**Product**
An inline planetary gearbox that goes between a servo motor and a driven shaft, sold without the motor.

**Who needs it**
- Machine builders fit it to palletizer bases, rotary tables and rack drives.
- These axes start, stop and reverse all day under heavy side load, often where machines are hosed down.

**Ratings**
- Ratio 25. Input 2,000 rpm, 4,000 peak.
- Output 2,000 N m in cyclic duty, three times that in an emergency stop.
- Efficiency 94%.
- 50 kN across the middle of the output shaft, with 25 kN pushing it towards the gearbox.
- 10,000 h at 80 rpm out with both loads acting.
- Backlash 8 arcmin at most.

**Machine side**
- Pilot 180 g6, 30 long; flange 220 square; four M16 screws on a 250 circle, put in from the gearbox side.
- Smooth shaft 75 k6, 105 long, with an M20 centre thread. Its tip is 138 ahead of the mounting face.

**Motor side**
- IEC flange FF215: pilot 180, four M12 on a 215 circle.
- Shaft 38 x 80, or 48 x 82. The motor is changed with hand tools.

**Limits**
- 310 mm at most from mounting face to motor face.
- Nothing behind the flange outside its 220 square.
- 75 kg at most.

**Environment**
- IP65; water and neutral cleaners.
- No lubrication service.

**Business**
- 300 a year.
- A premium product: precision and life come before price, but we don't pay for what the user can't notice.
- We turn, mill, grind, cut gears, weld and form sheet. Suppliers cast, forge, mould, sinter, heat-treat and coat.

**Design reasoning**

**What the shaft and the motor ask**

The output torque of 2,000 N m needs 2,000 / 25 / 0.94 = 85 N m from the motor, and about 255 N m in an emergency stop. The side load is harder. 50 kN at mid-shaft acts well ahead of any bearing that I can place, so the output bearings set the layout.

**Two stages of five**

A single stage of 25 needs a ring 24 times the sun's size. Each planet is then 11.5 times the sun, and three of them overlap. Two stages of 5 fit. Both have 22, 33 and 88 teeth: 1 + 88/22 = 5. The output stage has module 1.75 and planets 45 wide; the first has module 1.5 and planets 21 wide.

Sun and ring add up to 110 teeth, which three doesn't divide, so the planets stand at 0, 117.8 and 238.9 degrees. Counts of 24, 36 and 96 would space them evenly, but need module 1.6 in the same ring and put all three meshes in phase. I keep the uneven spacing.

Helical teeth would run more quietly. They also push along the axis, and a straight broach can't cut them in a ring. I choose spur teeth and accept the noise.

**Carrying 50 kN beside the gears**

I can put both output bearings ahead of the planets, or one on each side. With both ahead, even the full 310 mm gives only about 120 between load centres. The front bearing then takes 79 kN, and with the axial load its life is about 8,000 h. That fails.

Straddling the planets gives 161. The front bearing takes 50 x 231.5 / 161.5 = 72 kN and the rear one 22. I choose tapered rollers back to back: a 32022 X in front (C = 288 kN) and a steep T7FC 065 behind. With the push added, the front one's equivalent load is 0.4 x 72 + 1.4 x 41 = 86 kN, so it lasts (288/86)^(10/3) x 10^6 / (60 x 80), about 11,700 h.

Shaft and planet carrier are one piece of stainless 420, tempered to 30 HRC. The planet pins pass outside the rear journal of 65, so it stays whole. I estimate 195 MPa in the pillars and rear journal under the side load, and up to 385 with all rated loads together; both need a strain test. Tempered 420 bears only some 275 for good, so this piece needs a stronger stainless steel that lasts at 385 with margin. Which one has to be worked out, emergency stop included, and it will cost more to buy and to cut.

Shims could set the preload, but each unit would have to be measured and reopened. Instead a collar on an M90 x 2 thread draws the front cone in until the drag torque shows 10 kN, and four set screws lock it. The output seal runs on the same collar.

**Teeth, rings and backlash**

The output sun carries 400 N m, so each planet meshes with 400 / 0.01925 / 3 = 6.9 kN. Suns and planets are 16MnCr5, case-hardened, with flanks left as hobbed. The second sun is pressed into the first carrier, which swings in one bearing, so it finds the middle of its planets.

The output ring is cut straight into the front housing, and its torque goes to the machine's flange without a joint. The front cup's shoulder is 160 and the ring's roots 158.4, so the broach passes through. Its flanks see about 610 MPa with a load factor of 1.4, too close to what tempered 420 bears once the load is uneven. I have them induction-hardened to 50 HRC.

The first ring can't be broached in its housing, because the rear cup's shoulder has a bore of 118 and the roots need 135.75. It becomes a ring of its own in 42CrMo4, on four dowels.

Backlash at the shaft is the tooth play plus twice the needle play, over twice the planets' orbit radius. The output stage gives 0.15 / 96.25, or 5.4 arcmin. The first gives 0.145 / 82.5, divided by 5, or 1.2. Together that is 6.6.

Each output planet runs on 19 loose rollers of 5 x 39.8. Its pin carries 13.9 kN, which gives over 30,000 h. The first planets run on K 25 x 33 x 20 cages, for about 20,000 h.

**A housing that can be hosed**

Painted alloy steel would leave ground fits bare, and chips would rust. Austenitic stainless can't be quenched hard for the ring. Stainless 420 does both jobs, though it resists corrosion less than the austenitic grades. The front housing is forged and then milled all over. The middle housing is turned from bored bar, then milled.

The rear cover and motor plate carry little, so they are anodised aluminium; on the plate alone this saves about 3 kg.

Everything must stay inside the flange's square. The housing's joint screws therefore sit on a circle of 186, between the ring's roots and the corners of the narrower input body, and their heads are sunk under the rear cover. On that circle an M10 counterbore would leave 0.5 of wall, so I use eight M8. At 40 N m they clamp with 8 x 40 / (0.18 x 0.008) = 222 kN. With friction of 0.16 the seam holds 36 kN, against 22 from the rear bearing and less than 4 from the first ring's torque. With the motor's reaction, which also crosses the seam, an emergency stop makes that 22 + 14. That uses up the 36, so the friction has to be measured before release, and the joint strengthened if it isn't clearly above 0.16. Grooves of R16 in the corners make room for the machine's M16 heads.

O-rings seal the middle housing's spigot and the joint to the rear cover. Left dry, the joints on both sides of the motor plate would let water through to the clamp, though not into the grease. Each has a band only 4 wide to seal on, where an O-ring's groove of 3.3 would leave walls of 0.3. So both get liquid sealant: we put on the plate's, and the customer the motor's, from a tube in the box. Neither is in the model's parts list yet. The plug over the clamp screw needs some too, each time it has been out. At 4,000 rpm the input seal's track of 65 runs at 13.6 m/s, so its lip seal is FKM. The slow output seal is FKM too.

**Gripping two motor shafts**

A key would work loose under constant reversing, so the hub grips by friction. Its bore takes a 48 shaft; a slit bush adapts it to 38. A ring with one M10 screw closes three fingers. At 60 N m I estimate a grip of 330 N m, against the 255 needed. A key reaches the screw through a plugged hole in the motor plate. The hub's bore is blind, so a motor change doesn't open the grease space.

There are no cables or sensors; those belong to the motor.

**Building and servicing it**

1. Planets, greased needles and washers go into the output carrier's windows. The pins follow from behind, and a spacer shuts them in.
2. The front cup goes in from the front, and the carrier from behind.
3. The middle housing, with rear cup and first ring, is screwed on.
4. The rear cone and nut follow, then the front cone, collar and lock screws.
5. The first stage slides in, then the cover with hub, bearing and seal.
6. Bush, clamp ring, motor plate (on liquid sealant) and output seal finish it. Grease goes in once, through a plug.

The output seal of 130 passes over the collar's rim of 115, so it can be changed without touching the preload.

**Check against the brief**

- Ratio: met, 25.
- Input speed, 2,000 and 4,000 rpm: to be tested for heat and balance.
- 2,000 N m: to be tested. The second sun's flanks see about 1,300 MPa with the load factor, which leaves almost no service margin. The first units go on an endurance run.
- Emergency stop: to be tested. The 75 shaft sees 72 MPa in torsion, and the motor clamp has margin by estimate. The output teeth bend at 3 x 375 = 1,125 MPa; whether sun, planets and ring bear that has to be worked out.
- Shaft loads: missed in tempered 420, for the carrier stress above; to be tested in the stronger steel. I rate push only: a pull of 25 kN could load the rear nut beyond its clamping force.
- 10,000 h: missed by the output carrier, the rest to be tested. By calculation the output bearings last 11,700 h and the planet needles longer; the sun's flanks, the ball bearings and the seals are open.
- Backlash: to be tested. It is 6.6 arcmin as cut, but the quench can close the output ring's gaps or open them, so the first hardened rings are measured.
- Efficiency: to be tested. At rated power 6% is about 1.1 kW of heat, which limits the duty cycle.
- Machine and motor faces: met, with pilot 180 g6 x 30, four holes of 17 on 250, and shaft 75 k6 x 105 with M20, its tip 138 ahead; for the motor, pilot 180, four M12 on 215, and shafts 38 x 80 or 48 x 82. A 48 shaft must be the short one; a 110 long shaft doesn't fit. The motor plate's corners reach partly over the M16 heads, so those need a short tool.
- Motor change with hand tools: met; the clamp takes an 8 mm hexagon key and its plug a 6 mm one.
- Length: met, 277 of 310. Outline: met, 220 square.
- Mass: met by estimate, 60 to 65 kg of 75.
- IP65: to be tested, with the sealant on both sides of the motor plate. At a motor change the sealant on the motor's flange and on the clamp's plug has to be cleaned off and put on anew.
- Water and neutral cleaners: to be tested on the 420 and the aluminium. The cover screws, lock screws and plugs are unprotected steel in the model; they need a coating or a stainless kind.
- No lubrication service: grease life to be tested.
- Premium cost level, at 300 a year: not costed; forging, broaches and the stronger steel have to be priced for that number.

**A carrier that tires**

The model that follows still has the carrier in 420. That holds up release: a broken carrier lets go of the customer's load.

design.py (build123d, millimetres) builds the pieces and their assembly, and ends with product, the parts list, where each made piece names the folder of its shop programs. Its other words: bodies: what moves as one, the first standing still; joins: how the copies of a body hold; joints: a tree, each at 0 in the pose drawn; couples: gears, screws, belts and cables; order: each copy with the way it comes from, and how far; show: about six seconds of the product at work; stands: false if it is held, hung or bolted down; mounted: what a wall, door or bench holds; planet: wheels on a carrier; part_of: the larger machine; yearly: how many are made in a year; spec: the ratings, loads, sizes and flows of such a product. Part 1 of 2:

FILE: design.py
"""Two-stage planetary servo gearbox, frame 220, ratio 25, with a smooth output shaft.

Every piece is built about its own z axis; unless it says otherwise, z = 0 is the face nearest the output end.
A name that ends in _at or _end is a station: millimetres from the shaft's tip toward the motor.
The gearbox is sold bare: motor, brake, encoder and cables are the customer's.
"""
import math
from collections import namedtuple

from build123d import *


Size = namedtuple("Size", "bore d width")
Taper = namedtuple("Taper", "bore d width cup_width cone_width race_d angle rollers roller_d corner")
Clip = namedtuple("Clip", "seat_d groove_d groove_width thickness rim lug")
Screw = namedtuple("Screw", "d pitch length head_d key drill clear_d counterbore_d")
Dowel = namedtuple("Dowel", "d length drill hole_depth")
Stage = namedtuple("Stage", "module width thinning ring_thinning window_at window_width window_r window_floor nose_length head_length pin_d pin_lead needle_d washer_t recess_r")
P = namedtuple("P", "d z c r", defaults=(0, 0))  # a corner of a turned outline: diameter, station, and its chamfer or radius

# ---- Outside ----
shaft_d, shaft_length, shaft_chamfer = 75, 105, 1  # k6
collar_d, collar_chamfer = 115, 3
pilot_d, pilot_r = 180, 2  # g6
flats, flange_corner_d, body_corner_d = 220, 292, 249
small_flats, small_corner_d = 180, 204
neck_d, neck_root_r, neck_r, neck_end_d = 160, 1.5, 5, 138
plate_flats, plate_corner_d = 190, 242
edge = 0.5
pilot_at, flange_at, body_at, seam_at = 108, 138, 158, 231
taper_at, small_at, cover_at, neck_at = 257.5, 276.5, 316.5, 335.5
cone_at, plate_at, length = 375, 386.5, 415
bolt_circle, groove_r = 250, 16
scallop_circle, scallop_r, scallop_sweep_r = 215, 13, 105
corner_angles = [45 + 90 * k for k in range(4)]
axis_height = flats / 2

# ---- Ratings, in cyclic duty: 2000 rpm in (4000 peak), 80 rpm out, and three times the torque in an emergency stop ----
# With a load factor of 1.4 the output teeth bend at 375 MPa; they press at 1290 MPa on the hardened sun, and at 610 on the hardened ring.
rated_torque, efficiency = 2000, 0.94  # N m
# The tapered bearings stand back to back, their load centres 161 apart: the radial load at mid-shaft puts 72 kN on the front one and 22 on the rear.
# ISO 281 life at 80 rpm: 21,000 h under the radial load, and 11,700 h with the axial load pushing all the while as well.
radial_load, axial_load = 50000, 25000  # N

# ---- Faces that the machine and the motor meet ----
bolt_hole_d = 17  # ISO 273 clearance for M16
centre_thread, centre_pitch, centre_thread_depth = 20, 2.5, 42  # centre hole DIN 332 DR M20
centre_depth, centre_mouth_d, centre_clear_d, centre_clear_depth = 53, 31, 21, 15
motor_pilot_d, motor_pilot_depth, motor_circle = 180, 6, 215  # IEC 60072 flange FF215
motor_thread, motor_pitch, motor_drill = 12, 1.75, 10.2
motor_shaft_d, hub_bore = 38, 48  # IEC 60072 shaft 38 k6 x 80 in the bush, or ISO 775 short shaft 48 k6 x 82 without it
motor_shaft_length = 82  # the longest that this plate takes

# ---- Fits ----
press = 0.03  # the planet pins' noses and heads, over their holes
spline_press = 0.02  # the second sun's ground spline tips, which centre it, over the first carrier's roots
seat = 0.015  # k5 journals over a ball bearing's bore
cone_seat, cup_seat = 0.04, 0.04  # n6 journals over the cones' bores, and N7 seats under the cups
dowel_fit, dowel_play = 0.02, 0.1  # a dowel's hole is so much under its size where it is pressed, and over where it slides
slip, plate_slip = 0.04, 0.08  # spigots and the collet, under their bores
motor_slip, bush_slip = 0.03, 0.01  # F7 bores and a G7 recess over the motor's sizes, so that it slides in by hand; the g6 bush under its size
pilot_slip, shaft_over = 0.025, 0.01  # the g6 pilot under its size, and the k6 shaft over it
lead, root_r = 1, 1  # lead-in chamfer, and the radius at a loaded shoulder
end_play = 0.3
end_gap = 1  # between shoulders of members that have bearings of their own, so that no stack of tolerances loads them

# ---- Bought parts ----
front_bearing = Taper(110, 170, 38, 29, 38, 146, 16, 25, 14, 2.5)  # ISO 355 32022 X: C = 288 kN, load centre 36.5 from the cup's wide face
rear_bearing = Taper(65, 130, 37, 26, 33.5, 93, 30, 18, 12, 3)  # ISO 355 T7FC 065, steep for the thrust: C = 194 kN, load centre 44 from it
front_cage_bore, front_cage_reach = 123, 7  # catalogue abutment: the cage stands out, so nothing larger comes this near the cup
carrier_bearing = Size(110, 140, 16)  # ISO 15 61822
input_bearing = Size(70, 110, 20)  # ISO 15 6014
short_needles = Size(25, 33, 20)  # DIN 5405-1 needle cage: C = 28.5 kN
needle_count, needle_cage_rim = 14, 1.5
long_needle_d, long_needle_length, long_needle_count = 5, 39.8, 19  # DIN 5402-3 NRB rollers, a full complement in each output planet
output_seal, input_seal, lip_grip = Size(130, front_bearing.d, 12), Size(65, 85, 10), 0.3  # DIN 3760
cover_clip = Clip(input_bearing.d, 114, 4.15, 4, 9, 10.4)  # DIN 472
hub_clip = Clip(input_bearing.bore, 67, 2.65, 2.5, 6.6, 8.1)  # DIN 471
cord, cord_groove_depth, cord_groove_width = 2.5, 2, 3.3  # O-rings, squeezed by a fifth
joint_screw = Screw(8, 1.25, 70, 13, 6, 6.8, 9, 14)  # ISO 4762, class 12.9; 40 N m, with thread locker
short_screw = joint_screw._replace(length=25)  # 20 N m in the aluminium pieces, with thread locker
clamp_screw = Screw(10, 1.5, 30, 16, 8, 8.5, 11, 17)  # at 60 N m it holds some 330 N m on the motor's shaft
lock_d, lock_pitch, lock_length, lock_key, lock_drill = 5, 0.8, 10, 2.5, 4.2  # ISO 4026; 3 N m, with thread locker
engagement, tap_depth, drill_depth = 14, 17, 21
dowel, ring_dowel = Dowel(8, 20, 7.8, 12), Dowel(6, 16, 5.8, 9)  # ISO 2338
keeper_d, keeper_length, keeper_wall = 4, 24, 0.8  # ISO 8752
plug_d, plug_pitch, plug_length, plug_key, plug_drill, plug_tap_depth = 12, 1.5, 10, 6, 10.5, 13  # DIN 906, its taper drawn straight

# ---- Gearing: each stage reduces by 1 + 88 / 22 = 5, and teeth and needles add up to under 7 arcmin of backlash ----
# The output ring's flanks are not ground, so its gaps are broached wider by what the quench may close them.
# The first ring's gaps are broached wider by what its planets grow, in the quench and when they run warm.
# Suns and planets are case-hardened and their flanks stay as hobbed; they have most of the backlash, and planets are sorted into sets by span.
# The second sun floats and the first is overhung on its neck, so each finds the middle of its three planets, which share the load
sun_teeth, planet_teeth, planets, pressure_angle = 22, 33, 3, 20
ring_teeth = sun_teeth + 2 * planet_teeth
stage_ratio = 1 + ring_teeth / sun_teeth
mesh_steps = sun_teeth + ring_teeth  # a planet meshes at whole steps only; those next to even spacing are taken, so the meshes fall out of phase
planet_angles = [360 / mesh_steps * (k * mesh_steps // planets) for k in range(planets)]
first = Stage(module=1.5, width=21, thinning=0.025, ring_thinning=0.04, window_at=292, window_width=58, window_r=5, window_floor=13, nose_length=15, head_length=6.5,
              pin_d=short_needles.bore, pin_lead=edge, needle_d=(short_needles.d - short_needles.bore) / 2, washer_t=1, recess_r=0)
second = Stage(module=1.75, width=45, thinning=0.03, ring_thinning=0.03, window_at=174, window_width=67, window_r=6, window_floor=10.5, nose_length=11, head_length=13.5,
               pin_d=25.5, pin_lead=1.25, needle_d=long_needle_d, washer_t=3, recess_r=0.5)
pin_nose_d, pin_nose_drill, pin_head_d, pin_bore, pin_mouth_d, grease_hole_d = 20, 19.5, 26, 8.5, 21.5, 3
puller_thread, puller_pitch, puller_depth = 10, 1.5, 12
washer_d, washer_play, washer_proud = 40, 0.3, 0.5
needle_play = 0.015  # pins and planets are graded to this play
spline_module, spline_teeth, spline_angle = 1.25, 27, 25  # DIN 5480's 30 degree flanks are hobbed at 25
spline_d, spline_bore, spline_length, spline_stop = 35.5, 32.5, 21, 3  # its flanks have no play

# ---- Stations inside ----
front_bearing_at, middle_at, front_cord_at, rear_cheek_end, rear_bearing_at = 121, 222, 226, 234, 240
first_carrier_at, fill_plug_at, carrier_bearing_at, rear_cord_at, first_ring_end, first_carrier_end = 270, 284, 316, 322.5, 327.5, 330
hub_cone_at, hub_body_at, input_seat_at, hub_shoulder_at, input_bearing_at = 327.5, 332.5, 333, 340, 344
track_at, rib_at, input_seal_at, clamp_at, cover_end = 371, 372, 375, 387.5, 389.5

# ---- Housing joints: no head stands out, so the screws lie between the output ring and the input body's corners ----
# The joint screws clamp with 222 kN, and the bearings' thrust adds to it: the seam holds 36 kN by friction, against the rear bearing's 22 kN
# and 4 kN from the first ring's torque.
front_spigot_d, first_ring_d = 164, 160
joint_circle, joint_angles = 186, [a + side * 11 for a in corner_angles for side in (-1, 1)]
cover_offset = 21
cover_circle, cover_angles = 178, [a - cover_offset for a in corner_angles]
plate_circle, plate_angles = 120, [a - 45 for a in corner_angles]
front_dowel_circle, front_dowel_angles = 196, [0, 180]
rear_dowel_angles, ring_dowel_circle = [a + cover_offset for a in corner_angles[::2]], 149

# ---- Other sizes inside ----
front_shoulder_d, rear_shoulder_d, cup_root_r, grease_room_d = 160, 118, 2, 136
cover_relief_d, rib_d, clamp_room_d, access_depth = 133, 76, 102, 66
collar_thread, collar_pitch, relief_d, thread_relief, relief_r = 90, 2, 86.5, 4, 1.5  # the relief is round, as the shaft bends most there
spanner_circle, spanner_hole_d, spanner_hole_depth = 101, 5.5, 5
nut_thread, nut_pitch, nut_relief_d, nut_d, nut_width, nut_circle, nut_hole_d = 64, 1.5, 61.5, 86, 7, 75, 5
second_cage_d, second_cage_bore, hub_room_d, sun_room, journal_r, spacer_d = 148, 44, 48, 3, 2, 77
first_cage_d, first_cage_bore, carrier_hub_d, nose_room_d = 118, 56, 46, 38
sun_neck_d, sun_neck_r = 30.5, 3
hub_neck_d, hub_neck_r, hub_body_d, hub_shoulder_d, hub_floor_r = 28.5, 1.5, 58, 78, 2
collet_d, collet_neck_d, collet_neck, slot_angles, slot_width, slot_length = 55, 53, 6, [0, 120, 240], 3, 21
clamp_d, clamp_width, clamp_offset, clamp_seat, clamp_slit = 98, 22, 36, 10, 2
balance_circle, balance_angles, balance_hole_d = 77, [174, 222], 14
bush_length, bush_rim_d, bush_rim = 60, 52, 1
keeper_hole_d, keeper_tip_d = 4.5, 42

# ---- What follows from them ----
seal_at = pilot_at + edge
thread_at = shaft_length + root_r
journal_at = front_bearing_at + end_gap
front_bearing_end = front_bearing_at + front_bearing.width
cup_mouth_at = front_bearing_end - front_bearing.cup_width - lead
front_cheek_at = front_bearing_end + front_cage_reach
second_ring_end = middle_at - edge
rear_cup_mouth_at = rear_bearing_at + rear_bearing.cup_width + lead
rear_bearing_end = rear_bearing_at + rear_bearing.width
rear_cone_at = rear_bearing_end - rear_bearing.cone_width
nut_relief_at, output_end = rear_bearing_end - rear_bearing.corner, rear_bearing_end + nut_width
first_cheek_at = output_end + end_gap
first_teeth_end = carrier_bearing_at - end_play
carrier_bearing_end = carrier_bearing_at + carrier_bearing.width
second_sun_at, second_sun_end = second.window_at - edge, second_ring_end - edge
spline_at, spline_end = first_carrier_at - spline_stop, first_carrier_at + spline_length
spline_stop_d = spline_module * (spline_teeth + 2)
neck_ramp_at = spline_at - (spline_stop_d - sun_neck_d) / 2
hub_at = first.window_at + edge
first_sun_end = hub_at + first.width + edge
input_bearing_end = input_bearing_at + input_bearing.width
cone_end = cone_at + (neck_d - neck_end_d) / 2
clamp_middle, hub_end = clamp_at + clamp_width / 2, clamp_at + clamp_width
hub_floor_at = length - motor_shaft_length - end_gap
joint_head_at = seam_at + joint_screw.length - engagement
cover_head_at = cover_at + short_screw.length - engagement
plate_head_at = cover_end + short_screw.length - engagement
fill_depth = (small_flats - grease_room_d) / 2 + 2
pilot_fit_d, shaft_fit_d = pilot_d - pilot_slip, shaft_d + shaft_over
scallop_pivot = scallop_circle / 2 - scallop_r + scallop_sweep_r
scallop_angle = math.degrees(math.asin((cover_at - small_at) / scallop_sweep_r))


def orbit(stage):
    return stage.module * (sun_teeth + planet_teeth) / 2


def tip_d(stage, teeth):
    return stage.module * (teeth + 2)


def ring_bore(stage):
    return stage.module * (ring_teeth - 2)


def planet_bore(stage):
    return stage.pin_d + 2 * stage.needle_d + needle_play


def needle_path(stage):
    return (planet_bore(stage) + stage.pin_d) / 4


def washer_recess(stage):
    return stage.washer_t - washer_proud


def window_length(stage):
    return stage.width + 2 * washer_proud + end_play


def window_end(stage):
    return stage.window_at + window_length(stage)


def planet_at(stage):
    return stage.window_at + (window_length(stage) - stage.width) / 2


def pin_length(stage):
    return stage.nose_length + window_length(stage) + stage.head_length


def drill_point(d, angle=140):
    return d / 2 / math.tan(math.radians(angle / 2))


def polar(radius, degrees):
    return radius * math.cos(math.radians(degrees)), radius * math.sin(math.radians(degrees))


def around(circle, angles):
    return [polar(circle / 2, a) for a in angles]


def pin_places(stage):
    return around(2 * orbit(stage), planet_angles)


# ---- Sketches and cutters ----
def outline(origin, *corners):
    """A turned outline, from the output end toward the motor, in the coordinates of the piece that starts at origin."""
    return [p._replace(z=p.z - origin) for p in corners]


def groove(d, groove_d, start, end):
    return [P(d, start), P(groove_d, start), P(groove_d, end), P(d, end)]


def cord_groove(spigot_d, middle):
    return groove(spigot_d - slip, spigot_d - 2 * cord_groove_depth, middle - cord_groove_width / 2, middle + cord_groove_width / 2)


def half_section(outside, *bores):
    """The half section between an outside outline and the bores within it, to be revolved about z."""
    inside = [p for bore in bores for p in bore] or [P(0, p.z) for p in (outside[0], outside[-1]) if p.d]
    corners = inside + outside[::-1]
    with BuildSketch(Plane.XZ) as section:
        Polygon(*[(p.d / 2, p.z) for p in corners], align=None)
        for p in corners:
            if p.c:
                chamfer(section.vertices().sort_by_distance((p.d / 2, p.z, 0))[0], p.c)
            if p.r:
                fillet(section.vertices().sort_by_distance((p.d / 2, p.z, 0))[0], p.r)
    return section.sketch


def notches(circle, radius, z, count=4, side=50):
    """Square notches in the corners, each with its root rounded about a bolt's place."""
    with BuildSketch(Plane.XY.offset(z)) as sketch:
        with PolarLocations(circle / 2 + (side / 2 - radius) * math.sqrt(2), count, corner_angles[0], rotate=False):
            RectangleRounded(side, side, radius)
    return sketch.sketch


def involute_wheel(module, teeth, thickness, root, low, high, tip, z, angle=pressure_angle, turn=0):
    """A toothed outline with a tooth on x: involute flanks from the radius low to high, joined by arcs through root and tip."""
    pitch, step = module * teeth / 2, 360 / teeth
    base = pitch * math.cos(math.radians(angle))
    roll = lambda r: math.sqrt(max((r / base) ** 2 - 1, 0))
    involute = lambda t: t - math.atan(t)
    rolls = [roll(low) + (roll(high) - roll(low)) * k / 4 for k in range(5)]
    flank = [(base * math.hypot(1, t), math.degrees(thickness / 2 / pitch + involute(roll(pitch)) - involute(t))) for t in rolls]
    foot, crest = flank[0][1], flank[-1][1]
    with BuildSketch(Plane.XY.offset(z)) as wheel:
        with BuildLine():
            for middle in (turn + k * step for k in range(teeth)):
                for way in (-1, 1):
                    Spline(*[polar(r, middle + way * a) for r, a in flank])
                    if low < base:
                        Line(polar(low, middle + way * foot), polar(base, middle + way * foot))
                ThreePointArc(polar(high, middle - crest), polar(tip, middle), polar(high, middle + crest))
                ThreePointArc(polar(low, middle + foot), polar(root, middle + step / 2), polar(low, middle + step - foot))
        make_face()
    return wheel.sketch


def tooth_gaps(module, teeth, thinning, z, angle=pressure_angle):
    """What a hob takes from a blank; the roots are round."""
    root, low, high = (module * (teeth / 2 + k) for k in (-1.25, -0.95, 1.1))
    wheel = involute_wheel(module, teeth, math.pi * module / 2 - thinning, root, low, high, high, z, angle)
    with BuildSketch(Plane.XY.offset(z)) as blank:
        Circle(high + module)
    return blank.sketch - wheel


def ring_gaps(stage, z):
    """What the broach takes from a ring: it leaves round roots, and a gap on x."""
    low, high, tip = (stage.module * (ring_teeth / 2 + k) for k in (-1.1, 1.05, 1.25))
    return involute_wheel(stage.module, ring_teeth, math.pi * stage.module / 2 + stage.ring_thinning, low, low, high, tip, z)


def spline_gaps():
    low, high = (spline_bore - edge) / 2, (spline_d - spline_press) / 2
    return involute_wheel(spline_module, spline_teeth, math.pi * spline_module / 2, low, low, high, high, 0, spline_angle)


def window(stage, z, angle):
    """The floor of a planet's window in its carrier."""
    middle = (*polar(stage.window_floor, angle), z + window_length(stage) / 2)
    with BuildSketch(Plane(middle, x_dir=(0, 0, 1), z_dir=polar(1, angle))) as floor:
        RectangleRounded(window_length(stage), stage.window_width, stage.window_r)
    return floor.sketch


def blind_hole(d, depth, drill, drilled):
    """A tapped or reamed hole that goes down from z = 0, with its drill's point."""
    with BuildPart() as hole:
        revolve(half_section([P(0, -drilled - drill_point(drill)), P(drill, -drilled), P(drill, -depth), P(d, -depth), P(d, 0)]), Axis.Z)
    return hole.part


def tapped_hole():
    return blind_hole(joint_screw.d, tap_depth, joint_screw.drill, drill_depth)


def dowel_hole(pin, fit):
    return blind_hole(pin.d + fit, pin.hole_depth, pin.drill, pin.hole_depth + 1)


def pin_holes(stage):
    """A planet pin's two seats, with z = 0 on the window's face that its head lies behind."""
    nose_at = -window_length(stage)
    floor, top = nose_at - stage.nose_length - lead, stage.head_length + edge
    with BuildPart() as holes:
        revolve(half_section([
            P(pin_nose_drill, floor - edge), P(pin_nose_drill, floor), P(pin_nose_d, floor),
            P(pin_nose_d, nose_at - drill_point(pin_mouth_d - pin_nose_d, 118)), P(pin_mouth_d, nose_at), P(pin_mouth_d, -lead),
            P(pin_head_d, -lead), P(pin_head_d, top - edge), P(pin_head_d + 2 * edge, top)]), Axis.Z)
    return holes.part


def from_front(z, places):
    """Places on a face that looks toward the output end."""
    return [Plane((*place, z), x_dir=(1, 0, 0), z_dir=(0, 0, -1)) for place in places]


def from_top(x, height, z):
    return Plane((x, height, z), x_dir=(1, 0, 0), z_dir=(0, 1, 0))


def from_side(z, angle=0):
    return Plane((0, 0, z), x_dir=(0, 0, 1), z_dir=polar(1, angle))


# ---- Front housing: pilot, flange, the front cup's seat and the output ring ----
front_outside = outline(
    pilot_at, P(pilot_fit_d, pilot_at, r=pilot_r), P(pilot_fit_d, flange_at),
    P(flange_corner_d, flange_at), P(flange_corner_d, body_at),
    P(body_corner_d, body_at), P(body_corner_d, seam_at))
front_inside = outline(  # the cup's shoulder is wider than the ring's roots, so the broach passes right through
    pilot_at, P(output_seal.d, pilot_at, c=lead), P(output_seal.d, cup_mouth_at),
    P(front_bearing.d - cup_seat, cup_mouth_at), P(front_bearing.d - cup_seat, front_bearing_end),
    P(front_shoulder_d, front_bearing_end), P(front_shoulder_d, second.window_at),
    P(ring_bore(second), second.window_at), P(ring_bore(second), second_ring_end, c=edge),
    P(front_spigot_d, second_ring_end), P(front_spigot_d, seam_at, c=lead))


def make_front_housing():
    top = seam_at - pilot_at
    with BuildPart() as housing:
        revolve(half_section(front_outside, front_inside), Axis.Z)
        Box(flats, flats, 3 * top, mode=Mode.INTERSECT)
        extrude(notches(bolt_circle, groove_r, body_at - pilot_at), top, mode=Mode.SUBTRACT)
        with Locations(*around(bolt_circle, corner_angles)):
            Hole(bolt_hole_d / 2)
        with Locations(Plane.XY.offset(top)):
            with Locations(*around(joint_circle, joint_angles)):
                add(tapped_hole(), mode=Mode.SUBTRACT)
            with Locations(*around(front_dowel_circle, front_dowel_angles)):
                add(dowel_hole(dowel, dowel_play), mode=Mode.SUBTRACT)
        extrude(ring_gaps(second, second.window_at - pilot_at), top, dir=(0, 0, 1), mode=Mode.SUBTRACT)
    return housing.part


# ---- Middle housing: the taper, and the seats of the rear cup and the first ring ----
middle_outside = outline(
    middle_at, P(front_spigot_d - slip, middle_at, c=lead), *cord_groove(front_spigot_d, front_cord_at), P(front_spigot_d - slip, seam_at),
    P(body_corner_d, seam_at), P(body_corner_d, taper_at), P(small_corner_d, small_at), P(small_corner_d, cover_at))
middle_inside = outline(
    middle_at, P(ring_bore(second), middle_at, c=edge), P(ring_bore(second), rear_cheek_end + end_gap),
    P(rear_shoulder_d, rear_cheek_end + end_gap), P(rear_shoulder_d, rear_bearing_at),
    P(rear_bearing.d - cup_seat, rear_bearing_at, r=cup_root_r), P(rear_bearing.d - cup_seat, rear_cup_mouth_at, c=lead),
    P(grease_room_d, rear_cup_mouth_at), P(grease_room_d, first.window_at),
    P(first_ring_d, first.window_at), P(first_ring_d, cover_at, c=lead))


def make_middle_housing():
    seam, top = seam_at - middle_at, cover_at - middle_at
    side = [(flats / 2, 0), (flats / 2, taper_at - middle_at), (small_flats / 2, small_at - middle_at), (small_flats / 2, top)]
    with BuildPart() as housing:
        revolve(half_section(middle_outside, middle_inside), Axis.Z)
        for plane in (Plane.XZ, Plane.YZ):
            with BuildSketch(plane):
                Polygon(*side, *[(-x, z) for x, z in side[::-1]], align=None)
            extrude(amount=flats, both=True, mode=Mode.INTERSECT)
        extrude(notches(bolt_circle, groove_r, 0), top, mode=Mode.SUBTRACT)
        pivot = Axis((*polar(scallop_pivot, corner_angles[0]), top), polar(1, corner_angles[-1]))
        scallop = revolve(notches(scallop_circle, scallop_r, top, count=1), pivot, scallop_angle, mode=Mode.PRIVATE)
        with PolarLocations(0, len(corner_angles)):
            add(scallop, mode=Mode.SUBTRACT)
        with Locations(Plane.XY.offset(top)):
            with Locations(*around(joint_circle, joint_angles)):
                CounterBoreHole(joint_screw.clear_d / 2, joint_screw.counterbore_d / 2, cover_at - joint_head_at)
            with Locations(*around(cover_circle, cover_angles)):
                add(tapped_hole(), mode=Mode.SUBTRACT)
            with Locations(*around(cover_circle, rear_dowel_angles)):
                add(dowel_hole(dowel, -dowel_fit), mode=Mode.SUBTRACT)
        with Locations(*from_front(seam, around(front_dowel_circle, front_dowel_angles))):
            add(dowel_hole(dowel, -dowel_fit), mode=Mode.SUBTRACT)
        with Locations(Plane.XY.offset(first.window_at - middle_at)), Locations(*around(ring_dowel_circle, corner_angles)):
            add(dowel_hole(ring_dowel, -dowel_fit), mode=Mode.SUBTRACT)
        with Locations(from_top(0, small_flats / 2, fill_plug_at - middle_at)):  # the grease is filled here
            add(blind_hole(plug_d, plug_tap_depth, plug_drill, fill_depth), mode=Mode.SUBTRACT)
    return housing.part


# ---- First ring: it goes in behind the rear cup, on four dowels and retaining compound; it seats the first carrier's bearing and centres the cover ----
ring_outside = outline(
    first.window_at, P(first_ring_d - slip, first.window_at, c=edge), *cord_groove(first_ring_d, rear_cord_at), P(first_ring_d - slip, first_ring_end, c=lead))
ring_inside = outline(
    first.window_at, P(ring_bore(first), first.window_at), P(ring_bore(first), first_teeth_end, c=edge),
    P(carrier_bearing.d, first_teeth_end), P(carrier_bearing.d, first_ring_end, c=edge))


def make_first_ring():
    with BuildPart() as ring:
        revolve(half_section(ring_outside, ring_inside), Axis.Z)
        with Locations(*from_front(0, around(ring_dowel_circle, corner_angles))):
            add(dowel_hole(ring_dowel, dowel_play), mode=Mode.SUBTRACT)
        extrude(ring_gaps(first, 0), first_ring_end - first.window_at, dir=(0, 0, 1), mode=Mode.SUBTRACT)
    return ring.part


# ---- Rear cover: it carries the input bearing and its seal ----
cover_outside = outline(
    cover_at, P(small_corner_d, cover_at), P(small_corner_d, neck_at),
    P(neck_d, neck_at, r=neck_root_r), P(neck_d, cone_at, r=neck_r),
    P(neck_end_d - plate_slip, cone_end), P(neck_end_d - plate_slip, cover_end, c=edge))
cover_inside = outline(
    cover_at, P(first_ring_d, cover_at, c=lead), P(first_ring_d, first_ring_end + edge),
    P(carrier_bearing.d + lead, first_ring_end + edge, c=edge), P(carrier_bearing.d + lead, carrier_bearing_end),
    P(cover_relief_d, carrier_bearing_end), P(cover_relief_d, input_seat_at),
    P(input_bearing.d, input_seat_at, c=lead),
    *groove(input_bearing.d, cover_clip.groove_d, input_bearing_at - cover_clip.groove_width, input_bearing_at),
    P(input_bearing.d, input_bearing_end),
    P(clamp_room_d, input_bearing_end), P(clamp_room_d, rib_at), P(rib_d, rib_at), P(rib_d, input_seal_at),
    P(input_seal.d, input_seal_at), P(input_seal.d, cone_end, c=lead),
    P(clamp_room_d, cone_end), P(clamp_room_d, cover_end, c=edge))


def make_rear_cover():
    flange, top = neck_at - cover_at, cover_end - cover_at
    with BuildPart() as cover:
        revolve(half_section(cover_outside, cover_inside), Axis.Z)
        Box(small_flats, small_flats, 3 * top, mode=Mode.INTERSECT)
        extrude(notches(scallop_circle, scallop_r, 0), flange, mode=Mode.SUBTRACT)
        faces = [f for f in cover.faces().filter_by(Plane.XY) if f.bounding_box().size.X > (neck_d + small_flats) / 2]
        chamfer([e for f in faces for e in f.outer_wire().edges()], edge)
        with Locations(Plane.XY.offset(flange)), Locations(*around(cover_circle, cover_angles)):
            CounterBoreHole(short_screw.clear_d / 2, short_screw.counterbore_d / 2, neck_at - cover_head_at)
        with Locations(*from_front(0, around(cover_circle, rear_dowel_angles))):
            add(dowel_hole(dowel, dowel_play), mode=Mode.SUBTRACT)
        with Locations(Plane.XY.offset(top)), Locations(*around(plate_circle, plate_angles)):
            add(tapped_hole(), mode=Mode.SUBTRACT)
    return cover.part


# ---- Motor plate ----
plate_inside = outline(
    plate_at, P(neck_end_d, plate_at, c=edge), P(neck_end_d, cover_end),
    P(clamp_room_d, cover_end), P(clamp_room_d, length - motor_pilot_depth),
    P(motor_pilot_d + motor_slip, length - motor_pilot_depth), P(motor_pilot_d + motor_slip, length, c=edge))


def make_motor_plate():
    top = length - plate_at
    with BuildPart() as plate:
        revolve(half_section([P(plate_corner_d, 0), P(plate_corner_d, top)], plate_inside), Axis.Z)
        Box(plate_flats, plate_flats, 3 * top, mode=Mode.INTERSECT)
        faces = plate.faces().filter_by(Plane.XY).sort_by(Axis.Z)
        chamfer([e for f in (faces[0], faces[-1]) for e in f.outer_wire().edges()], edge)
        with Locations(Plane.XY.offset(top)):
            with Locations(*around(motor_circle, corner_angles)):
                Hole(motor_thread / 2)
            with Locations(*around(plate_circle, plate_angles)):
                CounterBoreHole(short_screw.clear_d / 2, short_screw.counterbore_d / 2, length - plate_head_at)
        with Locations(from_top(clamp_offset, plate_flats / 2, clamp_middle - plate_at)):  # the key's way to the clamp screw
            add(blind_hole(plug_d, plug_tap_depth, plug_drill, access_depth), mode=Mode.SUBTRACT)
    return plate.part


# ---- Output shaft and carrier, one piece, with a tapered bearing on each side of its planets ----
# It is tempered to 30 HRC: the rated radial load bends its three pillars and its rear journal with 195 MPa, and they bear some 275 for good.
front_journal_d, rear_journal_d = front_bearing.bore + cone_seat, rear_bearing.bore + cone_seat
output_outside = [
    P(shaft_fit_d, 0, c=shaft_chamfer), P(shaft_fit_d, thread_at, r=root_r),
    P(collar_thread, thread_at, c=(collar_thread - relief_d) / 2), P(collar_thread, journal_at - thread_relief),
    P(relief_d, journal_at - thread_relief, r=relief_r), P(relief_d, journal_at, r=relief_r),
    P(front_journal_d, journal_at, c=lead), P(front_journal_d, front_bearing_end + end_gap, r=root_r),
    P(front_cage_bore, front_bearing_end + end_gap), P(front_cage_bore, front_cheek_at, r=root_r),
    P(second_cage_d, front_cheek_at, c=lead), P(second_cage_d, rear_cheek_end, c=lead),
    P(rear_journal_d, rear_cheek_end, r=journal_r), P(rear_journal_d, nut_relief_at, c=edge),
    P(nut_relief_d, nut_relief_at), P(nut_relief_d, rear_bearing_end),
    P(nut_thread, rear_bearing_end), P(nut_thread, output_end, c=lead)]
centre_drill = centre_thread - centre_pitch
output_centre = [
    P(centre_mouth_d, 0), P(centre_clear_d, drill_point(centre_mouth_d - centre_clear_d, 60)), P(centre_clear_d, centre_clear_depth),
    P(centre_thread, centre_clear_depth), P(centre_thread, centre_thread_depth),
    P(centre_drill, centre_thread_depth), P(centre_drill, centre_depth), P(0, centre_depth + drill_point(centre_drill))]
output_inside = [
    P(0, second.window_at - sun_room), P(second_cage_bore, second.window_at - sun_room, r=root_r), P(second_cage_bore, first_carrier_at - sun_room, c=lead),
    P(hub_room_d, first_carrier_at - sun_room), P(hub_room_d, output_end, c=edge)]


def make_output_carrier():
    with BuildPart() as carrier:
        revolve(half_section(output_outside, output_centre, output_inside), Axis.Z)
        for angle in planet_angles:
            extrude(window(second, second.window_at, angle), second_cage_d / 2, mode=Mode.SUBTRACT)
        with Locations(Plane.XY.offset(window_end(second))), Locations(*pin_places(second)):  # the pins pass outside the rear journal, which stays whole
            add(pin_holes(second), mode=Mode.SUBTRACT)
    return carrier.part


# ---- Collar: the output seal runs on it, and it sets the preload. It draws the front cone in until the drag torque shows 10 kN ----
# Four lock screws then bear on the journal's shoulder, and press its thread the way the cone does, so the setting stays.
collar_outside = outline(
    shaft_length, P(collar_d, shaft_length, c=collar_chamfer), P(collar_d, seal_at + edge, r=edge),
    P(output_seal.bore, seal_at + edge, c=lead), P(output_seal.bore, front_bearing_at, c=edge))
collar_inside = outline(shaft_length, P(collar_thread, shaft_length, c=edge), P(collar_thread, front_bearing_at, c=edge))


def make_collar():
    with BuildPart() as collar:
        revolve(half_section(collar_outside, collar_inside), Axis.Z)
        with Locations(*from_front(0, around(spanner_circle, corner_angles))):  # for a face spanner, above the lock screws
            CounterBoreHole(lock_d / 2, spanner_hole_d / 2, spanner_hole_depth)
    return collar.part


# ---- Rear nut and cone spacer: they clamp the rear cone, and the spacer shuts the output planets' pins in ----
nut_outside = [P(nut_d, 0, c=edge), P(nut_d, nut_width, c=edge)]
nut_inside = [P(nut_thread, 0), P(nut_thread, nut_width)]
spacer_length = rear_cone_at - rear_cheek_end
spacer_outside = [P(spacer_d, 0, c=edge), P(spacer_d, spacer_length, c=edge)]
spacer_inside = [P(rear_journal_d + plate_slip, 0, c=journal_r), P(rear_journal_d + plate_slip, spacer_length, c=edge)]


def make_rear_nut():
    """It is tightened to 300 N m with a face spanner, on locking compound."""
    with BuildPart() as nut:
        revolve(half_section(nut_outside, nut_inside), Axis.Z)
        with Locations(*around(nut_circle, corner_angles)):
            Hole(nut_hole_d / 2)
    return nut.part


def make_cone_spacer():
    with BuildPart() as spacer:
        revolve(half_section(spacer_outside, spacer_inside), Axis.Z)
    return spacer.part


# ---- Planets, their pins and their thrust washers ----
def recess_d(stage):
    return washer_d + washer_play + stage.recess_r


def planet_outlines(stage):
    """A recess in each face centres a washer, and the washers keep the needles in: the set goes into its window as one."""
    tip, bore, near = tip_d(stage, planet_teeth), planet_bore(stage), washer_recess(stage)
    recess, far = recess_d(stage), stage.width - near
    return ([P(tip, 0, c=lead), P(tip, stage.width, c=lead)],
            [P(recess, 0), P(recess, near, r=stage.recess_r), P(bore, near, c=edge),
             P(bore, far, c=edge), P(recess, far, r=stage.recess_r), P(recess, stage.width)])


def pin_outlines(stage):
    """From z = 0: the nose, which finds the way, the raceway, which passes the head's hole untouched, and the head. Nose and head are pressed."""
    head_at, end = stage.nose_length + window_length(stage), pin_length(stage)
    return ([P(pin_nose_d + press, 0, c=lead), P(pin_nose_d + press, stage.nose_length, r=edge), P(stage.pin_d, stage.nose_length, c=stage.pin_lead),
             P(stage.pin_d, head_at), P(pin_head_d + press, head_at + lead), P(pin_head_d + press, end, c=edge)],
            [P(pin_bore, 0, c=edge), P(pin_bore, end, c=lead)])


def grease_hole_at(stage):
    return stage.nose_length + window_length(stage) / 2


def planet(stage):
    with BuildPart() as wheel:
        revolve(half_section(*planet_outlines(stage)), Axis.Z)
        extrude(tooth_gaps(stage.module, planet_teeth, stage.thinning, 0), stage.width, dir=(0, 0, 1), mode=Mode.SUBTRACT)
    return wheel.part


def planet_pin(stage, puller=False):
    """Its bore stores grease, which a cross hole leads to the needles on their unloaded side."""
    with BuildPart() as pin:
        revolve(half_section(*pin_outlines(stage)), Axis.Z)
        with Locations(from_top(0, stage.pin_d, grease_hole_at(stage))):
            Hole(grease_hole_d / 2, stage.pin_d)
        if puller:
            with Locations((0, 0, pin_length(stage))):
                Hole(puller_thread / 2, puller_depth)
    return pin.part


def planet_washer(stage):
    with BuildPart() as washer:
        with BuildSketch():
            Circle(washer_d / 2)
            Circle((stage.pin_d + washer_play) / 2, mode=Mode.SUBTRACT)
        extrude(amount=stage.washer_t)
    return washer.part


def make_first_planet():
    return planet(first)


def make_second_planet():
    return planet(second)


def make_first_pin():
    return planet_pin(first)


def make_second_pin():
    """Its seat is blind, so its head stays soft and has a puller's thread. The lead-in of its raceway spreads the loose needles."""
    return planet_pin(second, puller=True)


def make_thrust_washer():
    return planet_washer(first)


def make_thick_washer():
    """A pair of them guides an output planet's loose needles by their ends."""
    return planet_washer(second)


# ---- Second sun: its spline is pressed into the first carrier, which swings in its one bearing, so its teeth float among the output planets ----
second_sun_outside = outline(
    second_sun_at, P(tip_d(second, sun_teeth), second_sun_at, c=lead), P(tip_d(second, sun_teeth), second_sun_end),
    P(sun_neck_d, second_sun_end, r=sun_neck_r), P(sun_neck_d, neck_ramp_at, r=sun_neck_r),
    P(spline_stop_d, spline_at), P(spline_stop_d, first_carrier_at), P(spline_d, first_carrier_at), P(spline_d, spline_end, c=lead))


def make_second_sun():
    with BuildPart() as sun:
        revolve(half_section(second_sun_outside), Axis.Z)
        extrude(tooth_gaps(second.module, sun_teeth, second.thinning, 0), second_sun_end - second_sun_at + sun_neck_r, dir=(0, 0, 1), mode=Mode.SUBTRACT)
        gaps = tooth_gaps(spline_module, spline_teeth, 0, neck_ramp_at - second_sun_at, spline_angle)
        extrude(gaps, spline_end - neck_ramp_at, dir=(0, 0, 1), mode=Mode.SUBTRACT)
    return sun.part


# ---- First carrier: its splined hub drives the second sun, and its pins go in from the front ----
carrier_journal_d = carrier_bearing.bore + seat
first_carrier_outside = outline(
    first_carrier_at, P(carrier_hub_d, first_carrier_at, c=lead), P(carrier_hub_d, first_cheek_at, r=root_r),
    P(first_cage_d, first_cheek_at, c=edge), P(first_cage_d, carrier_bearing_at),
    P(carrier_journal_d, carrier_bearing_at), P(carrier_journal_d, first_carrier_end, c=edge))
first_carrier_inside = outline(  # a recess behind the spline clears the first sun's nose, whatever the end play of hub and carrier
    first_carrier_at, P(spline_bore, first_carrier_at, c=edge), P(spline_bore, spline_end),
    P(nose_room_d, spline_end), P(nose_room_d, first.window_at),
    P(first_cage_bore, first.window_at), P(first_cage_bore, first_carrier_end, c=edge))


def make_first_carrier():
    window_at = first.window_at - first_carrier_at
    with BuildPart() as carrier:
        revolve(half_section(first_carrier_outside, first_carrier_inside), Axis.Z)
        for angle in planet_angles:
            extrude(window(first, window_at, angle), first_cage_d / 2, mode=Mode.SUBTRACT)
        with Locations(*from_front(window_at, pin_places(first))):
            add(pin_holes(first), mode=Mode.SUBTRACT)
        extrude(spline_gaps(), window_at, dir=(0, 0, 1), mode=Mode.SUBTRACT)
    return carrier.part


# ---- Input hub, clamp ring and bush: the ring closes three necked fingers, and they the bush, onto the motor's shaft ----
# The first sun is cut on the hub's nose; the neck and the cone behind it clear a hob of 32.
# A spring pin in the ring stands loosely in hub and bush: it keeps both on, with their slits in line. Without the bush it is set 3.5 further out.
hub_journal_d, first_sun_d = input_bearing.bore + seat, tip_d(first, sun_teeth)
hub_outside = outline(
    hub_at, P(first_sun_d, hub_at, c=lead), P(first_sun_d, first_sun_end),
    P(hub_neck_d, first_sun_end, r=hub_neck_r), P(hub_neck_d, hub_cone_at, r=hub_neck_r), P(first_sun_d, hub_cone_at),
    P(hub_body_d, hub_body_at), P(hub_body_d, hub_shoulder_at, r=root_r),
    P(hub_shoulder_d, hub_shoulder_at, c=edge), P(hub_shoulder_d, input_bearing_at),
    P(hub_journal_d, input_bearing_at, r=edge),
    *groove(hub_journal_d, hub_clip.groove_d, input_bearing_end, input_bearing_end + hub_clip.groove_width), P(hub_journal_d, track_at, c=lead),
    P(input_seal.bore, track_at, r=edge), P(input_seal.bore, clamp_at, c=lead),
    P(collet_neck_d, clamp_at), P(collet_neck_d, clamp_at + collet_neck),
    P(collet_d - slip, clamp_at + collet_neck), P(collet_d - slip, hub_end, c=edge))
hub_inside = outline(hub_at, P(0, hub_at), P(0, hub_floor_at), P(hub_bore + motor_slip, hub_floor_at, r=hub_floor_r), P(hub_bore + motor_slip, hub_end, c=edge))
clamp_outside = [P(clamp_d, 0, c=edge), P(clamp_d, clamp_width, c=edge)]
clamp_inside = [P(collet_d, 0, c=lead), P(collet_d, clamp_width, c=edge)]
bush_d, bush_at = hub_bore - bush_slip, hub_end - bush_length
bush_outside = [P(bush_d, 0, c=edge), P(bush_d, bush_length), P(bush_rim_d, bush_length), P(bush_rim_d, bush_length + bush_rim)]
bush_inside = [P(motor_shaft_d + motor_slip, z, c=edge) for z in (0, bush_length + bush_rim)]


def make_input_hub():
    with BuildPart() as hub:
        revolve(half_section(hub_outside, hub_inside), Axis.Z)
        extrude(tooth_gaps(first.module, sun_teeth, first.thinning, 0), first_sun_end - hub_at + hub_neck_r, dir=(0, 0, 1), mode=Mode.SUBTRACT)
        for angle in slot_angles:
            with BuildSketch(from_side(hub_end - hub_at, angle)):
                SlotOverall(2 * slot_length, slot_width)
            extrude(amount=collet_d, mode=Mode.SUBTRACT)
        with Locations(from_top(0, collet_d, clamp_middle - hub_at)):
            Hole(keeper_hole_d / 2, collet_d)
    return hub.part


def make_clamp_ring():
    with BuildPart() as ring:
        revolve(half_section(clamp_outside, clamp_inside), Axis.Z)
        with Locations(from_top(clamp_offset, clamp_d / 2, clamp_width / 2)):
            CounterBoreHole(clamp_screw.clear_d / 2, clamp_screw.counterbore_d / 2, clamp_d / 2 - clamp_seat, clamp_d / 2)
            Hole(clamp_screw.d / 2)
        with BuildSketch(from_top(clamp_offset, clamp_seat, clamp_width / 2)):  # the counterbore is open to the side
            Rectangle(clamp_d / 4, clamp_screw.counterbore_d, align=(Align.MIN, Align.CENTER))
        extrude(amount=clamp_d / 2, mode=Mode.SUBTRACT)
        Box(clamp_d, clamp_slit, clamp_width, align=(Align.MIN, Align.CENTER, Align.MIN), mode=Mode.SUBTRACT)
        with Locations(*around(balance_circle, balance_angles)):  # they balance the ring with its screw, and let it bend
            Hole(balance_hole_d / 2)
        with Locations(from_top(0, clamp_d, clamp_width / 2)):
            Hole(keeper_d / 2, clamp_d)
    return ring.part


def make_reducing_bush():
    with BuildPart() as bush:
        revolve(half_section(bush_outside, bush_inside), Axis.Z)
        Box(bush_rim_d, slot_width, bush_length + bush_rim, align=(Align.MIN, Align.CENTER, Align.MIN), mode=Mode.SUBTRACT)
        with Locations(from_top(0, bush_d, clamp_middle - bush_at)):
            Hole(keeper_hole_d / 2, bush_d)
    return bush.part


# ---- Bought parts ----
def make_cup(b):
    """A tapered bearing's outer ring, with its wide face on z = 0."""
    mouth = b.race_d + 2 * b.cup_width * math.tan(math.radians(b.angle))
    with BuildPart() as cup:
        revolve(half_section([P(b.d, 0, r=b.corner), P(b.d, b.cup_width, c=edge)], [P(b.race_d, 0), P(mouth, b.cup_width)]), Axis.Z)
    return cup.part


def make_cone(b, film=0.02):
    """A tapered bearing's inner ring with its rollers, placed as its cup is; the cage is left out."""
    roller_length, small, front = b.cup_width - 3, b.roller_d / 2, b.width - b.cone_width
    taper = b.angle * b.roller_d / b.race_d
    large = small + roller_length * math.tan(math.radians(taper))
    roller = Pos(b.race_d / 2 - film, 0, 0) * Rot(0, b.angle, 0) * Pos(0, 0, 2) * Rot(0, -taper, 0) * Pos(-small, 0, 0)
    low, high = (roller * Pos(0.4 - small, 0, 0)).position, (roller * Pos(0.4 - large, 0, roller_length)).position
    ribs = [P(2 * low.X + 4, front), P(2 * low.X + 4, low.Z - 1), P(2 * low.X, low.Z - edge),
            P(2 * high.X, high.Z + edge), P(2 * high.X + 7, high.Z), P(2 * high.X + 7, b.width)]
    with BuildPart() as cone:
        revolve(half_section(ribs, [P(b.bore, front, c=lead), P(b.bore, b.width, r=b.corner)]), Axis.Z)
        with PolarLocations(0, b.rollers), Locations(roller):
            Cone(small, large, roller_length, align=(Align.CENTER, Align.CENTER, Align.MIN))
    return cone.part


def make_bearing_ring(b, outer, pressed):
    """One ring of a ball bearing; the balls are drawn with the ring that is pressed, and the cage is left out."""
    ball, path, wall = 0.3 * (b.d - b.bore), (b.d + b.bore) / 4, 0.32 * (b.d - b.bore)
    sides = ((b.d, 0.3), (b.d - wall, 0)) if outer else ((b.bore + wall, 0), (b.bore, edge))
    with BuildPart() as ring:
        revolve(half_section(*[[P(d, 0, c), P(d, b.width, c)] for d, c in sides]), Axis.Z)
        with Locations((0, 0, b.width / 2)):
            if pressed:
                with PolarLocations(path, int(4 * path / ball), 5):
                    Sphere(ball / 2)
            else:
                Torus(path, ball / 2 + 0.03, mode=Mode.SUBTRACT)
    return ring.part


def make_needles(n):
    """A needle cage with its rollers; it is made a little under its nominal width."""
    path, needle_d, width = needle_path(first), first.needle_d, n.width - end_play
    with BuildPart() as needles:
        with BuildSketch():
            Circle(path + needle_d / 4)
            Circle(path - needle_d / 4, mode=Mode.SUBTRACT)
        extrude(amount=width)
        with BuildSketch(Plane.XY.offset(needle_cage_rim)), PolarLocations(path, needle_count):
            Circle(needle_d / 2)
        extrude(amount=width - 2 * needle_cage_rim)
    return needles.part


def make_long_needles(film=0.5):
    """A full complement of rollers, loaded in grease round a dummy pin that is drawn out through the head's seat, with the carrier upright; a film joins them as one set."""
    path = needle_path(second)
    with BuildPart() as needles:
        with BuildSketch():
            Circle(path + film / 2)
            Circle(path - film / 2, mode=Mode.SUBTRACT)
            with PolarLocations(path, long_needle_count):
                Circle(long_needle_d / 2)
        extrude(amount=long_needle_length)
    return needles.part


def make_lip_seal(s):
    """Its closed face lies on z = 0, and its lip points into the grease."""
    case = [P(s.d, 0, c=edge), P(s.d, s.width, c=edge), P(s.d - 5, s.width), P(s.d - 5, 2.5), P(s.bore + 6, 2.5), P(s.bore + 5, s.width - 2)]
    lip = [P(s.bore + 1, 0), P(s.bore + 2, s.width - 6), P(s.bore - 2 * lip_grip, s.width - 3.5), P(s.bore + 2, s.width - 2)]
    with BuildPart() as seal:
        revolve(half_section(case, lip), Axis.Z)
    return seal.part


def make_circlip(clip):
    way, r = 1 if clip.groove_d < clip.seat_d else -1, clip.groove_d / 2
    lugs = around(2 * r + way * (clip.lug + 0.2), [90 + side * math.degrees(clip.lug / r) for side in (-1, 1)])
    with BuildPart() as ring:
        with BuildSketch():
            Circle(max(r, r + way * clip.rim))
            Circle(min(r, r + way * clip.rim), mode=Mode.SUBTRACT)
            with Locations(*lugs):
                Circle(clip.lug / 2 - 0.1)
                Circle(clip.lug / 5, mode=Mode.SUBTRACT)
            Rectangle(clip.lug * 0.7, 2 * r, align=(Align.CENTER, Align.MIN), mode=Mode.SUBTRACT)
        extrude(amount=clip.thickness)
    return ring.part


def make_o_ring(spigot_d):
    with BuildPart() as ring:
        Torus(spigot_d / 2 - cord_groove_depth + cord / 2, cord / 2)
    return ring.part


def make_screw(s):
    with BuildPart() as screw:
        revolve(half_section([P(s.d, -s.length, c=0.6), P(s.d, 0), P(s.head_d, 0), P(s.head_d, s.d, c=s.d / 10)]), Axis.Z)
        with BuildSketch(Plane.XY.offset(s.d)):
            RegularPolygon(s.key / 2, 6, major_radius=False)
        extrude(amount=-0.55 * s.d, mode=Mode.SUBTRACT)
    return screw.part

def make_dowel(pin):
    with BuildPart() as part:
        revolve(half_section([P(pin.d, z, c=pin.d / 10) for z in (0, pin.length)]), Axis.Z)
    return part.part


def make_keeper_pin():
    """A slotted spring pin, as it sits in its hole."""
    ends = 0, keeper_length
    with BuildPart() as pin:
        revolve(half_section([P(keeper_d, z, c=edge) for z in ends], [P(keeper_d - 2 * keeper_wall, z) for z in ends]), Axis.Z)
        Box(edge, keeper_d, keeper_length, align=(Align.CENTER, Align.MIN, Align.MIN), mode=Mode.SUBTRACT)
    return pin.part


def make_headless(d, pitch, length, key):
    """A plug or a set screw, down from z = 0."""
    with BuildPart() as screw:
        revolve(half_section([P(d, -length, c=pitch / 2), P(d, 0, c=edge)]), Axis.Z)
        with BuildSketch():
            RegularPolygon(key / 2, 6, major_radius=False)
        extrude(amount=-length / 2, mode=Mode.SUBTRACT)
    return screw.part


# ---- Places ----
def at(station, place=(0, 0), turn=0):
    """On the main axis or beside it, with a piece's z toward the motor and its y up."""
    return Location(Plane((0, 0, axis_height), x_dir=(0, 1, 0), z_dir=(1, 0, 0))) * Pos(*place, station) * Rot(0, 0, turn)


def facing_back(station, place=(0, 0), turn=0):
    return at(station, place, turn) * Rot(0, 180, 0)


def upright(station, offset, height):
    return at(station, (offset, height)) * Rot(-90, 0, 0)


def on_pins(stage, station, turn=0, facing=at):
    return [facing(station, polar(orbit(stage), a), a + turn) for a in planet_angles]


def planet_places(stage):
    """Each planet is turned as if it had rolled to its place along the ring."""
    return [at(planet_at(stage), polar(orbit(stage), a), a * (1 - ring_teeth / planet_teeth)) for a in planet_angles]


def needle_places(stage, width):
    return on_pins(stage, planet_at(stage) + (stage.width - width) / 2)


def washer_places(stage):
    return on_pins(stage, stage.window_at) + on_pins(stage, window_end(stage) - stage.washer_t)


# ---- Words for the product's description ----
FRONT, BACK, TOP = [-1, 0, 0], [1, 0, 0], [0, 0, 1]


def copies(name, last, start=1):
    return [f"{name}-{k}" for k in range(start, last + 1)]


def rings(name):
    return f"{name} inner-1", f"{name} outer-1"


def made(name, material, finish="steel", **more):
    return {name: {"folder": name.lower().replace(" ", "_"), "material": material, "finish": finish, **more}}


def bought(name, finish="steel", **more):
    return {"bought": name, "finish": finish, **more}


def ball_bearing(name, number, b, inner_grams, outer_grams):
    sold_as = f"deep groove ball bearing {number} {b.bore}x{b.d}x{b.width}"
    return {f"{name} inner": bought(sold_as, grams=inner_grams), f"{name} outer": bought(sold_as, grams=outer_grams)}


def thread(male, d, pitch, start, end):
    return {"male": male, "d": d, "pitch": pitch, "from": [0, 0, start], "to": [0, 0, end]}


def hinge(name, on, station, place=(0, 0)):
    return {"name": name, "type": "hinge", "on": on, "moves": name, "at": [station, place[0], axis_height + place[1]], "axis": BACK}


def put(*names, way=BACK, travel=60):
    return {"put": list(names), "from": way, "travel": travel}


def planet_parts(stage, k):
    """A planet's needles and its two washers."""
    needles, washer = ("Short needles", "Thrust washer") if stage == first else ("Long needles", "Thick washer")
    return [f"{needles}-{k}", f"{washer}-{k}", f"{washer}-{planets + k}"]


def planet_set(stage, word, pins_from):
    """A carrier takes its planets through their windows, each with its needles and washers greased in, and then their pins."""
    steps = []
    for k, angle in enumerate(planet_angles, 1):
        needles, front, rear = planet_parts(stage, k)
        steps += [
            {"group": f"{word} planet {k}", "steps": [{"put": [f"{word} planet-{k}"]}, put(front, way=FRONT), put(needles), put(rear)]},
            put(f"@{word} planet {k}", way=[0, *polar(1, angle)], travel=80)]
    return [*steps, put(*copies(f"{word} pin", planets), way=pins_from, travel=130)]


def carried(stage, word):
    return [*copies(f"{word} pin", planets), *(name for k in range(1, planets + 1) for name in planet_parts(stage, k))]


stainless, alloy, aluminium = "stainless steel 420", "alloy steel 42CrMo4", "aluminium 6061-T6"
gear_steel, pin_steel, strip = "case-hardening steel 16MnCr5", "bearing steel 100Cr6", "spring steel"
anodised = "#bcbfc2 anodised aluminium"
plug_piece = bought("taper plug DIN 906 M12x1.5, with sealant", threads=[thread(True, plug_d, plug_pitch, 0, -plug_length)])
stages = (("First", first, "Input hub-1", "input", "first carrier"), ("Second", second, "Second sun-1", "first carrier", "output"))
ratio = stage_ratio ** 2
planet_spin = -(1 - 1 / stage_ratio) * sun_teeth / planet_teeth  # turns on its pin for one turn of its sun

if __name__ == "__main__":
    first_planet, second_planet = make_first_planet(), make_second_planet()
    first_pin, second_pin = make_first_pin(), make_second_pin()
    washer, thick_washer = make_thrust_washer(), make_thick_washer()
    short_cage, long_set = make_needles(short_needles), make_long_needles()
    long_screw, screw = make_screw(joint_screw), make_screw(short_screw)
    large_dowel, small_dowel = make_dowel(dowel), make_dowel(ring_dowel)
    plug, lock_screw = make_headless(plug_d, plug_pitch, plug_length, plug_key), make_headless(lock_d, lock_pitch, lock_length, lock_key)
    assembly = Compound(children=[
        at(pilot_at) * make_front_housing(),  # Front housing-1
        at(middle_at) * make_middle_housing(),  # Middle housing-1
        at(cover_at) * make_rear_cover(),  # Rear cover-1
        at(plate_at) * make_motor_plate(),  # Motor plate-1
        at(0) * make_output_carrier(),  # Output carrier-1
        at(shaft_length) * make_collar(),  # Collar-1
        *[facing_back(journal_at - lock_length, place) * lock_screw for place in around(spanner_circle, corner_angles)],  # Lock screw
        at(seal_at) * make_lip_seal(output_seal),  # Output seal-1
        facing_back(front_bearing_end) * make_cup(front_bearing),  # Front cup-1
        facing_back(front_bearing_end) * make_cone(front_bearing),  # Front cone-1
        at(rear_bearing_at) * make_cup(rear_bearing),  # Rear cup-1
        at(rear_bearing_at) * make_cone(rear_bearing),  # Rear cone-1
        at(rear_cheek_end) * make_cone_spacer(),  # Cone spacer-1
        at(rear_bearing_end) * make_rear_nut(),  # Rear nut-1
        *[place * second_planet for place in planet_places(second)],  # Second planet
        *[place * second_pin for place in on_pins(second, second.window_at - second.nose_length, -90)],  # Second pin
        at(second_sun_at) * make_second_sun(),  # Second sun-1
        at(first.window_at) * make_first_ring(),  # First ring-1
        at(first_carrier_at) * make_first_carrier(),  # First carrier-1
        at(carrier_bearing_at) * make_bearing_ring(carrier_bearing, outer=False, pressed=True),  # Carrier rear bearing inner-1
        at(carrier_bearing_at) * make_bearing_ring(carrier_bearing, outer=True, pressed=False),  # Carrier rear bearing outer-1
        *[place * first_planet for place in planet_places(first)],  # First planet
        *[place * first_pin for place in on_pins(first, window_end(first) + first.nose_length, -90, facing_back)],  # First pin
        *[place * short_cage for place in needle_places(first, short_needles.width - end_play)],  # Short needles
        *[place * long_set for place in needle_places(second, long_needle_length)],  # Long needles
        *[place * washer for place in washer_places(first)],  # Thrust washer
        *[place * thick_washer for place in washer_places(second)],  # Thick washer
        at(hub_at) * make_input_hub(),  # Input hub-1
        at(input_bearing_at) * make_bearing_ring(input_bearing, outer=False, pressed=True),  # Input bearing inner-1
        at(input_bearing_at) * make_bearing_ring(input_bearing, outer=True, pressed=False),  # Input bearing outer-1
        at(input_bearing_end) * make_circlip(hub_clip),  # Hub circlip-1
        at(input_bearing_at - cover_clip.thickness) * make_circlip(cover_clip),  # Cover circlip-1
        facing_back(input_seal_at + input_seal.width) * make_lip_seal(input_seal),  # Input seal-1
        at(clamp_at) * make_clamp_ring(),  # Clamp ring-1
        upright(clamp_middle, clamp_offset, clamp_seat) * make_screw(clamp_screw),  # Clamp screw-1
        at(bush_at) * make_reducing_bush(),  # Reducing bush-1
        upright(clamp_middle, 0, keeper_tip_d / 2) * make_keeper_pin(),  # Keeper pin-1
        at(front_cord_at) * make_o_ring(front_spigot_d),  # Front O-ring-1
        at(rear_cord_at) * make_o_ring(first_ring_d),  # Rear O-ring-1
        *[at(joint_head_at, place) * long_screw for place in around(joint_circle, joint_angles)],  # Joint screw
        *[at(cover_head_at, place) * screw for place in around(cover_circle, cover_angles)],  # Cover screw
        *[at(plate_head_at, place) * screw for place in around(plate_circle, plate_angles)],  # Plate screw
        *[at(seam_at - dowel.length / 2, place) * large_dowel for place in around(front_dowel_circle, front_dowel_angles)],  # Dowel
        *[at(cover_at - dowel.length / 2, place) * large_dowel for place in around(cover_circle, rear_dowel_angles)],  # Dowel
        *[at(first.window_at - ring_dowel.length / 2, place) * small_dowel for place in around(ring_dowel_circle, corner_angles)],  # Ring dowel
        upright(fill_plug_at, 0, small_flats / 2 - edge) * plug,  # Fill plug-1
        upright(clamp_middle, clamp_offset, plate_flats / 2 - edge) * plug,  # Access plug-1
    ])

product = {
    "name": "Two-stage planetary servo gearbox, frame 220, ratio 25",
    "yearly": 300,
    "pieces": {
        **made("Front housing", stainless, "stainless steel"),
        **made("Middle housing", stainless, "stainless steel"),
        **made("Rear cover", aluminium, anodised),
        **made("Motor plate", aluminium, anodised),
        **made("Output carrier", stainless, "stainless steel", threads=[
            thread(True, collar_thread, collar_pitch, thread_at, journal_at - thread_relief), thread(True, nut_thread, nut_pitch, rear_bearing_end, output_end)]),
        **made("Collar", stainless, "stainless steel", threads=[thread(False, collar_thread, collar_pitch, 0, front_bearing_at - shaft_length)]),
        **made("Rear nut", alloy, threads=[thread(False, nut_thread, nut_pitch, 0, nut_width)]),
        **made("Cone spacer", alloy),
        **made("Second planet", gear_steel),
        **made("Second pin", pin_steel),
        **made("Second sun", gear_steel),
        **made("First ring", alloy),
        **made("First carrier", alloy),
        **made("First planet", gear_steel),
        **made("First pin", pin_steel),
        **made("Thrust washer", strip),
        **made("Thick washer", strip),
        **made("Input hub", gear_steel),
        **made("Clamp ring", alloy, "blackened steel"),
        **made("Reducing bush", "steel C45"),
        "Front cup": bought("tapered roller bearing 32022 X 110x170x38, cup", grams=950),
        "Front cone": bought("tapered roller bearing 32022 X 110x170x38, cone", grams=2100),
        "Rear cup": bought("tapered roller bearing T7FC 065 65x130x37, cup", grams=850),
        "Rear cone": bought("tapered roller bearing T7FC 065 65x130x37, cone", grams=1350),
        **ball_bearing("Carrier rear bearing", 61822, carrier_bearing, 280, 220),
        **ball_bearing("Input bearing", 6014, input_bearing, 310, 290),
        "Short needles": bought("needle roller bearing, cage and rollers K 25x33x20", grams=35),
        "Long needles": bought("needle roller bearing, full complement of 19 rollers DIN 5402-3 NRB 5x39.8", grams=116),
        "Output seal": bought("lip seal DIN 3760 A 130x170x12 FKM", "black rubber", material="rubber FKM", grams=160),
        "Input seal": bought("lip seal DIN 3760 A 65x85x10 FKM", "black rubber", material="rubber FKM", grams=40),
        "Front O-ring": {"bought": "ORING 160x2.5", "material": "rubber NBR"},
        "Rear O-ring": {"bought": "ORING 156x2.5", "material": "rubber NBR"},
        "Cover circlip": bought("circlip DIN 472 110x4", "blackened steel"),
        "Hub circlip": bought("circlip DIN 471 70x2.5", "blackened steel"),
        "Joint screw": {"bought": "ISO4762 M8x70"},
        "Cover screw": {"bought": "ISO4762 M8x25"},
        "Plate screw": {"bought": "ISO4762 M8x25"},
        "Clamp screw": {"bought": "ISO4762 M10x30"},
        "Lock screw": {"bought": "ISO4026 M5x10"},
        "Dowel": {"bought": "ISO2338 8x20"},
        "Ring dowel": {"bought": "ISO2338 6x16"},
        "Keeper pin": bought("slotted spring pin ISO 8752 4x24", "blackened steel", material="spring steel"),
        "Fill plug": plug_piece,
        "Access plug": plug_piece,
    },
    "bodies": {  # needles, rollers, balls and washers turn at speeds of their own, but are listed with a neighbour
        "housing": ["Front housing-1"],
        "output": [
            "Output carrier-1", "Collar-1", *copies("Lock screw", len(corner_angles)), "Front cone-1", "Rear cone-1", "Cone spacer-1", "Rear nut-1",
            *carried(second, "Second")],
        "first carrier": ["First carrier-1", "Second sun-1", "Carrier rear bearing inner-1", *carried(first, "First")],
        "input": ["Input hub-1", "Input bearing inner-1", "Hub circlip-1", "Clamp ring-1", "Clamp screw-1", "Reducing bush-1", "Keeper pin-1"],
        **{f"{word.lower()} planet {k}": [f"{word} planet-{k}"] for word, *_ in stages for k in range(1, planets + 1)},
    },
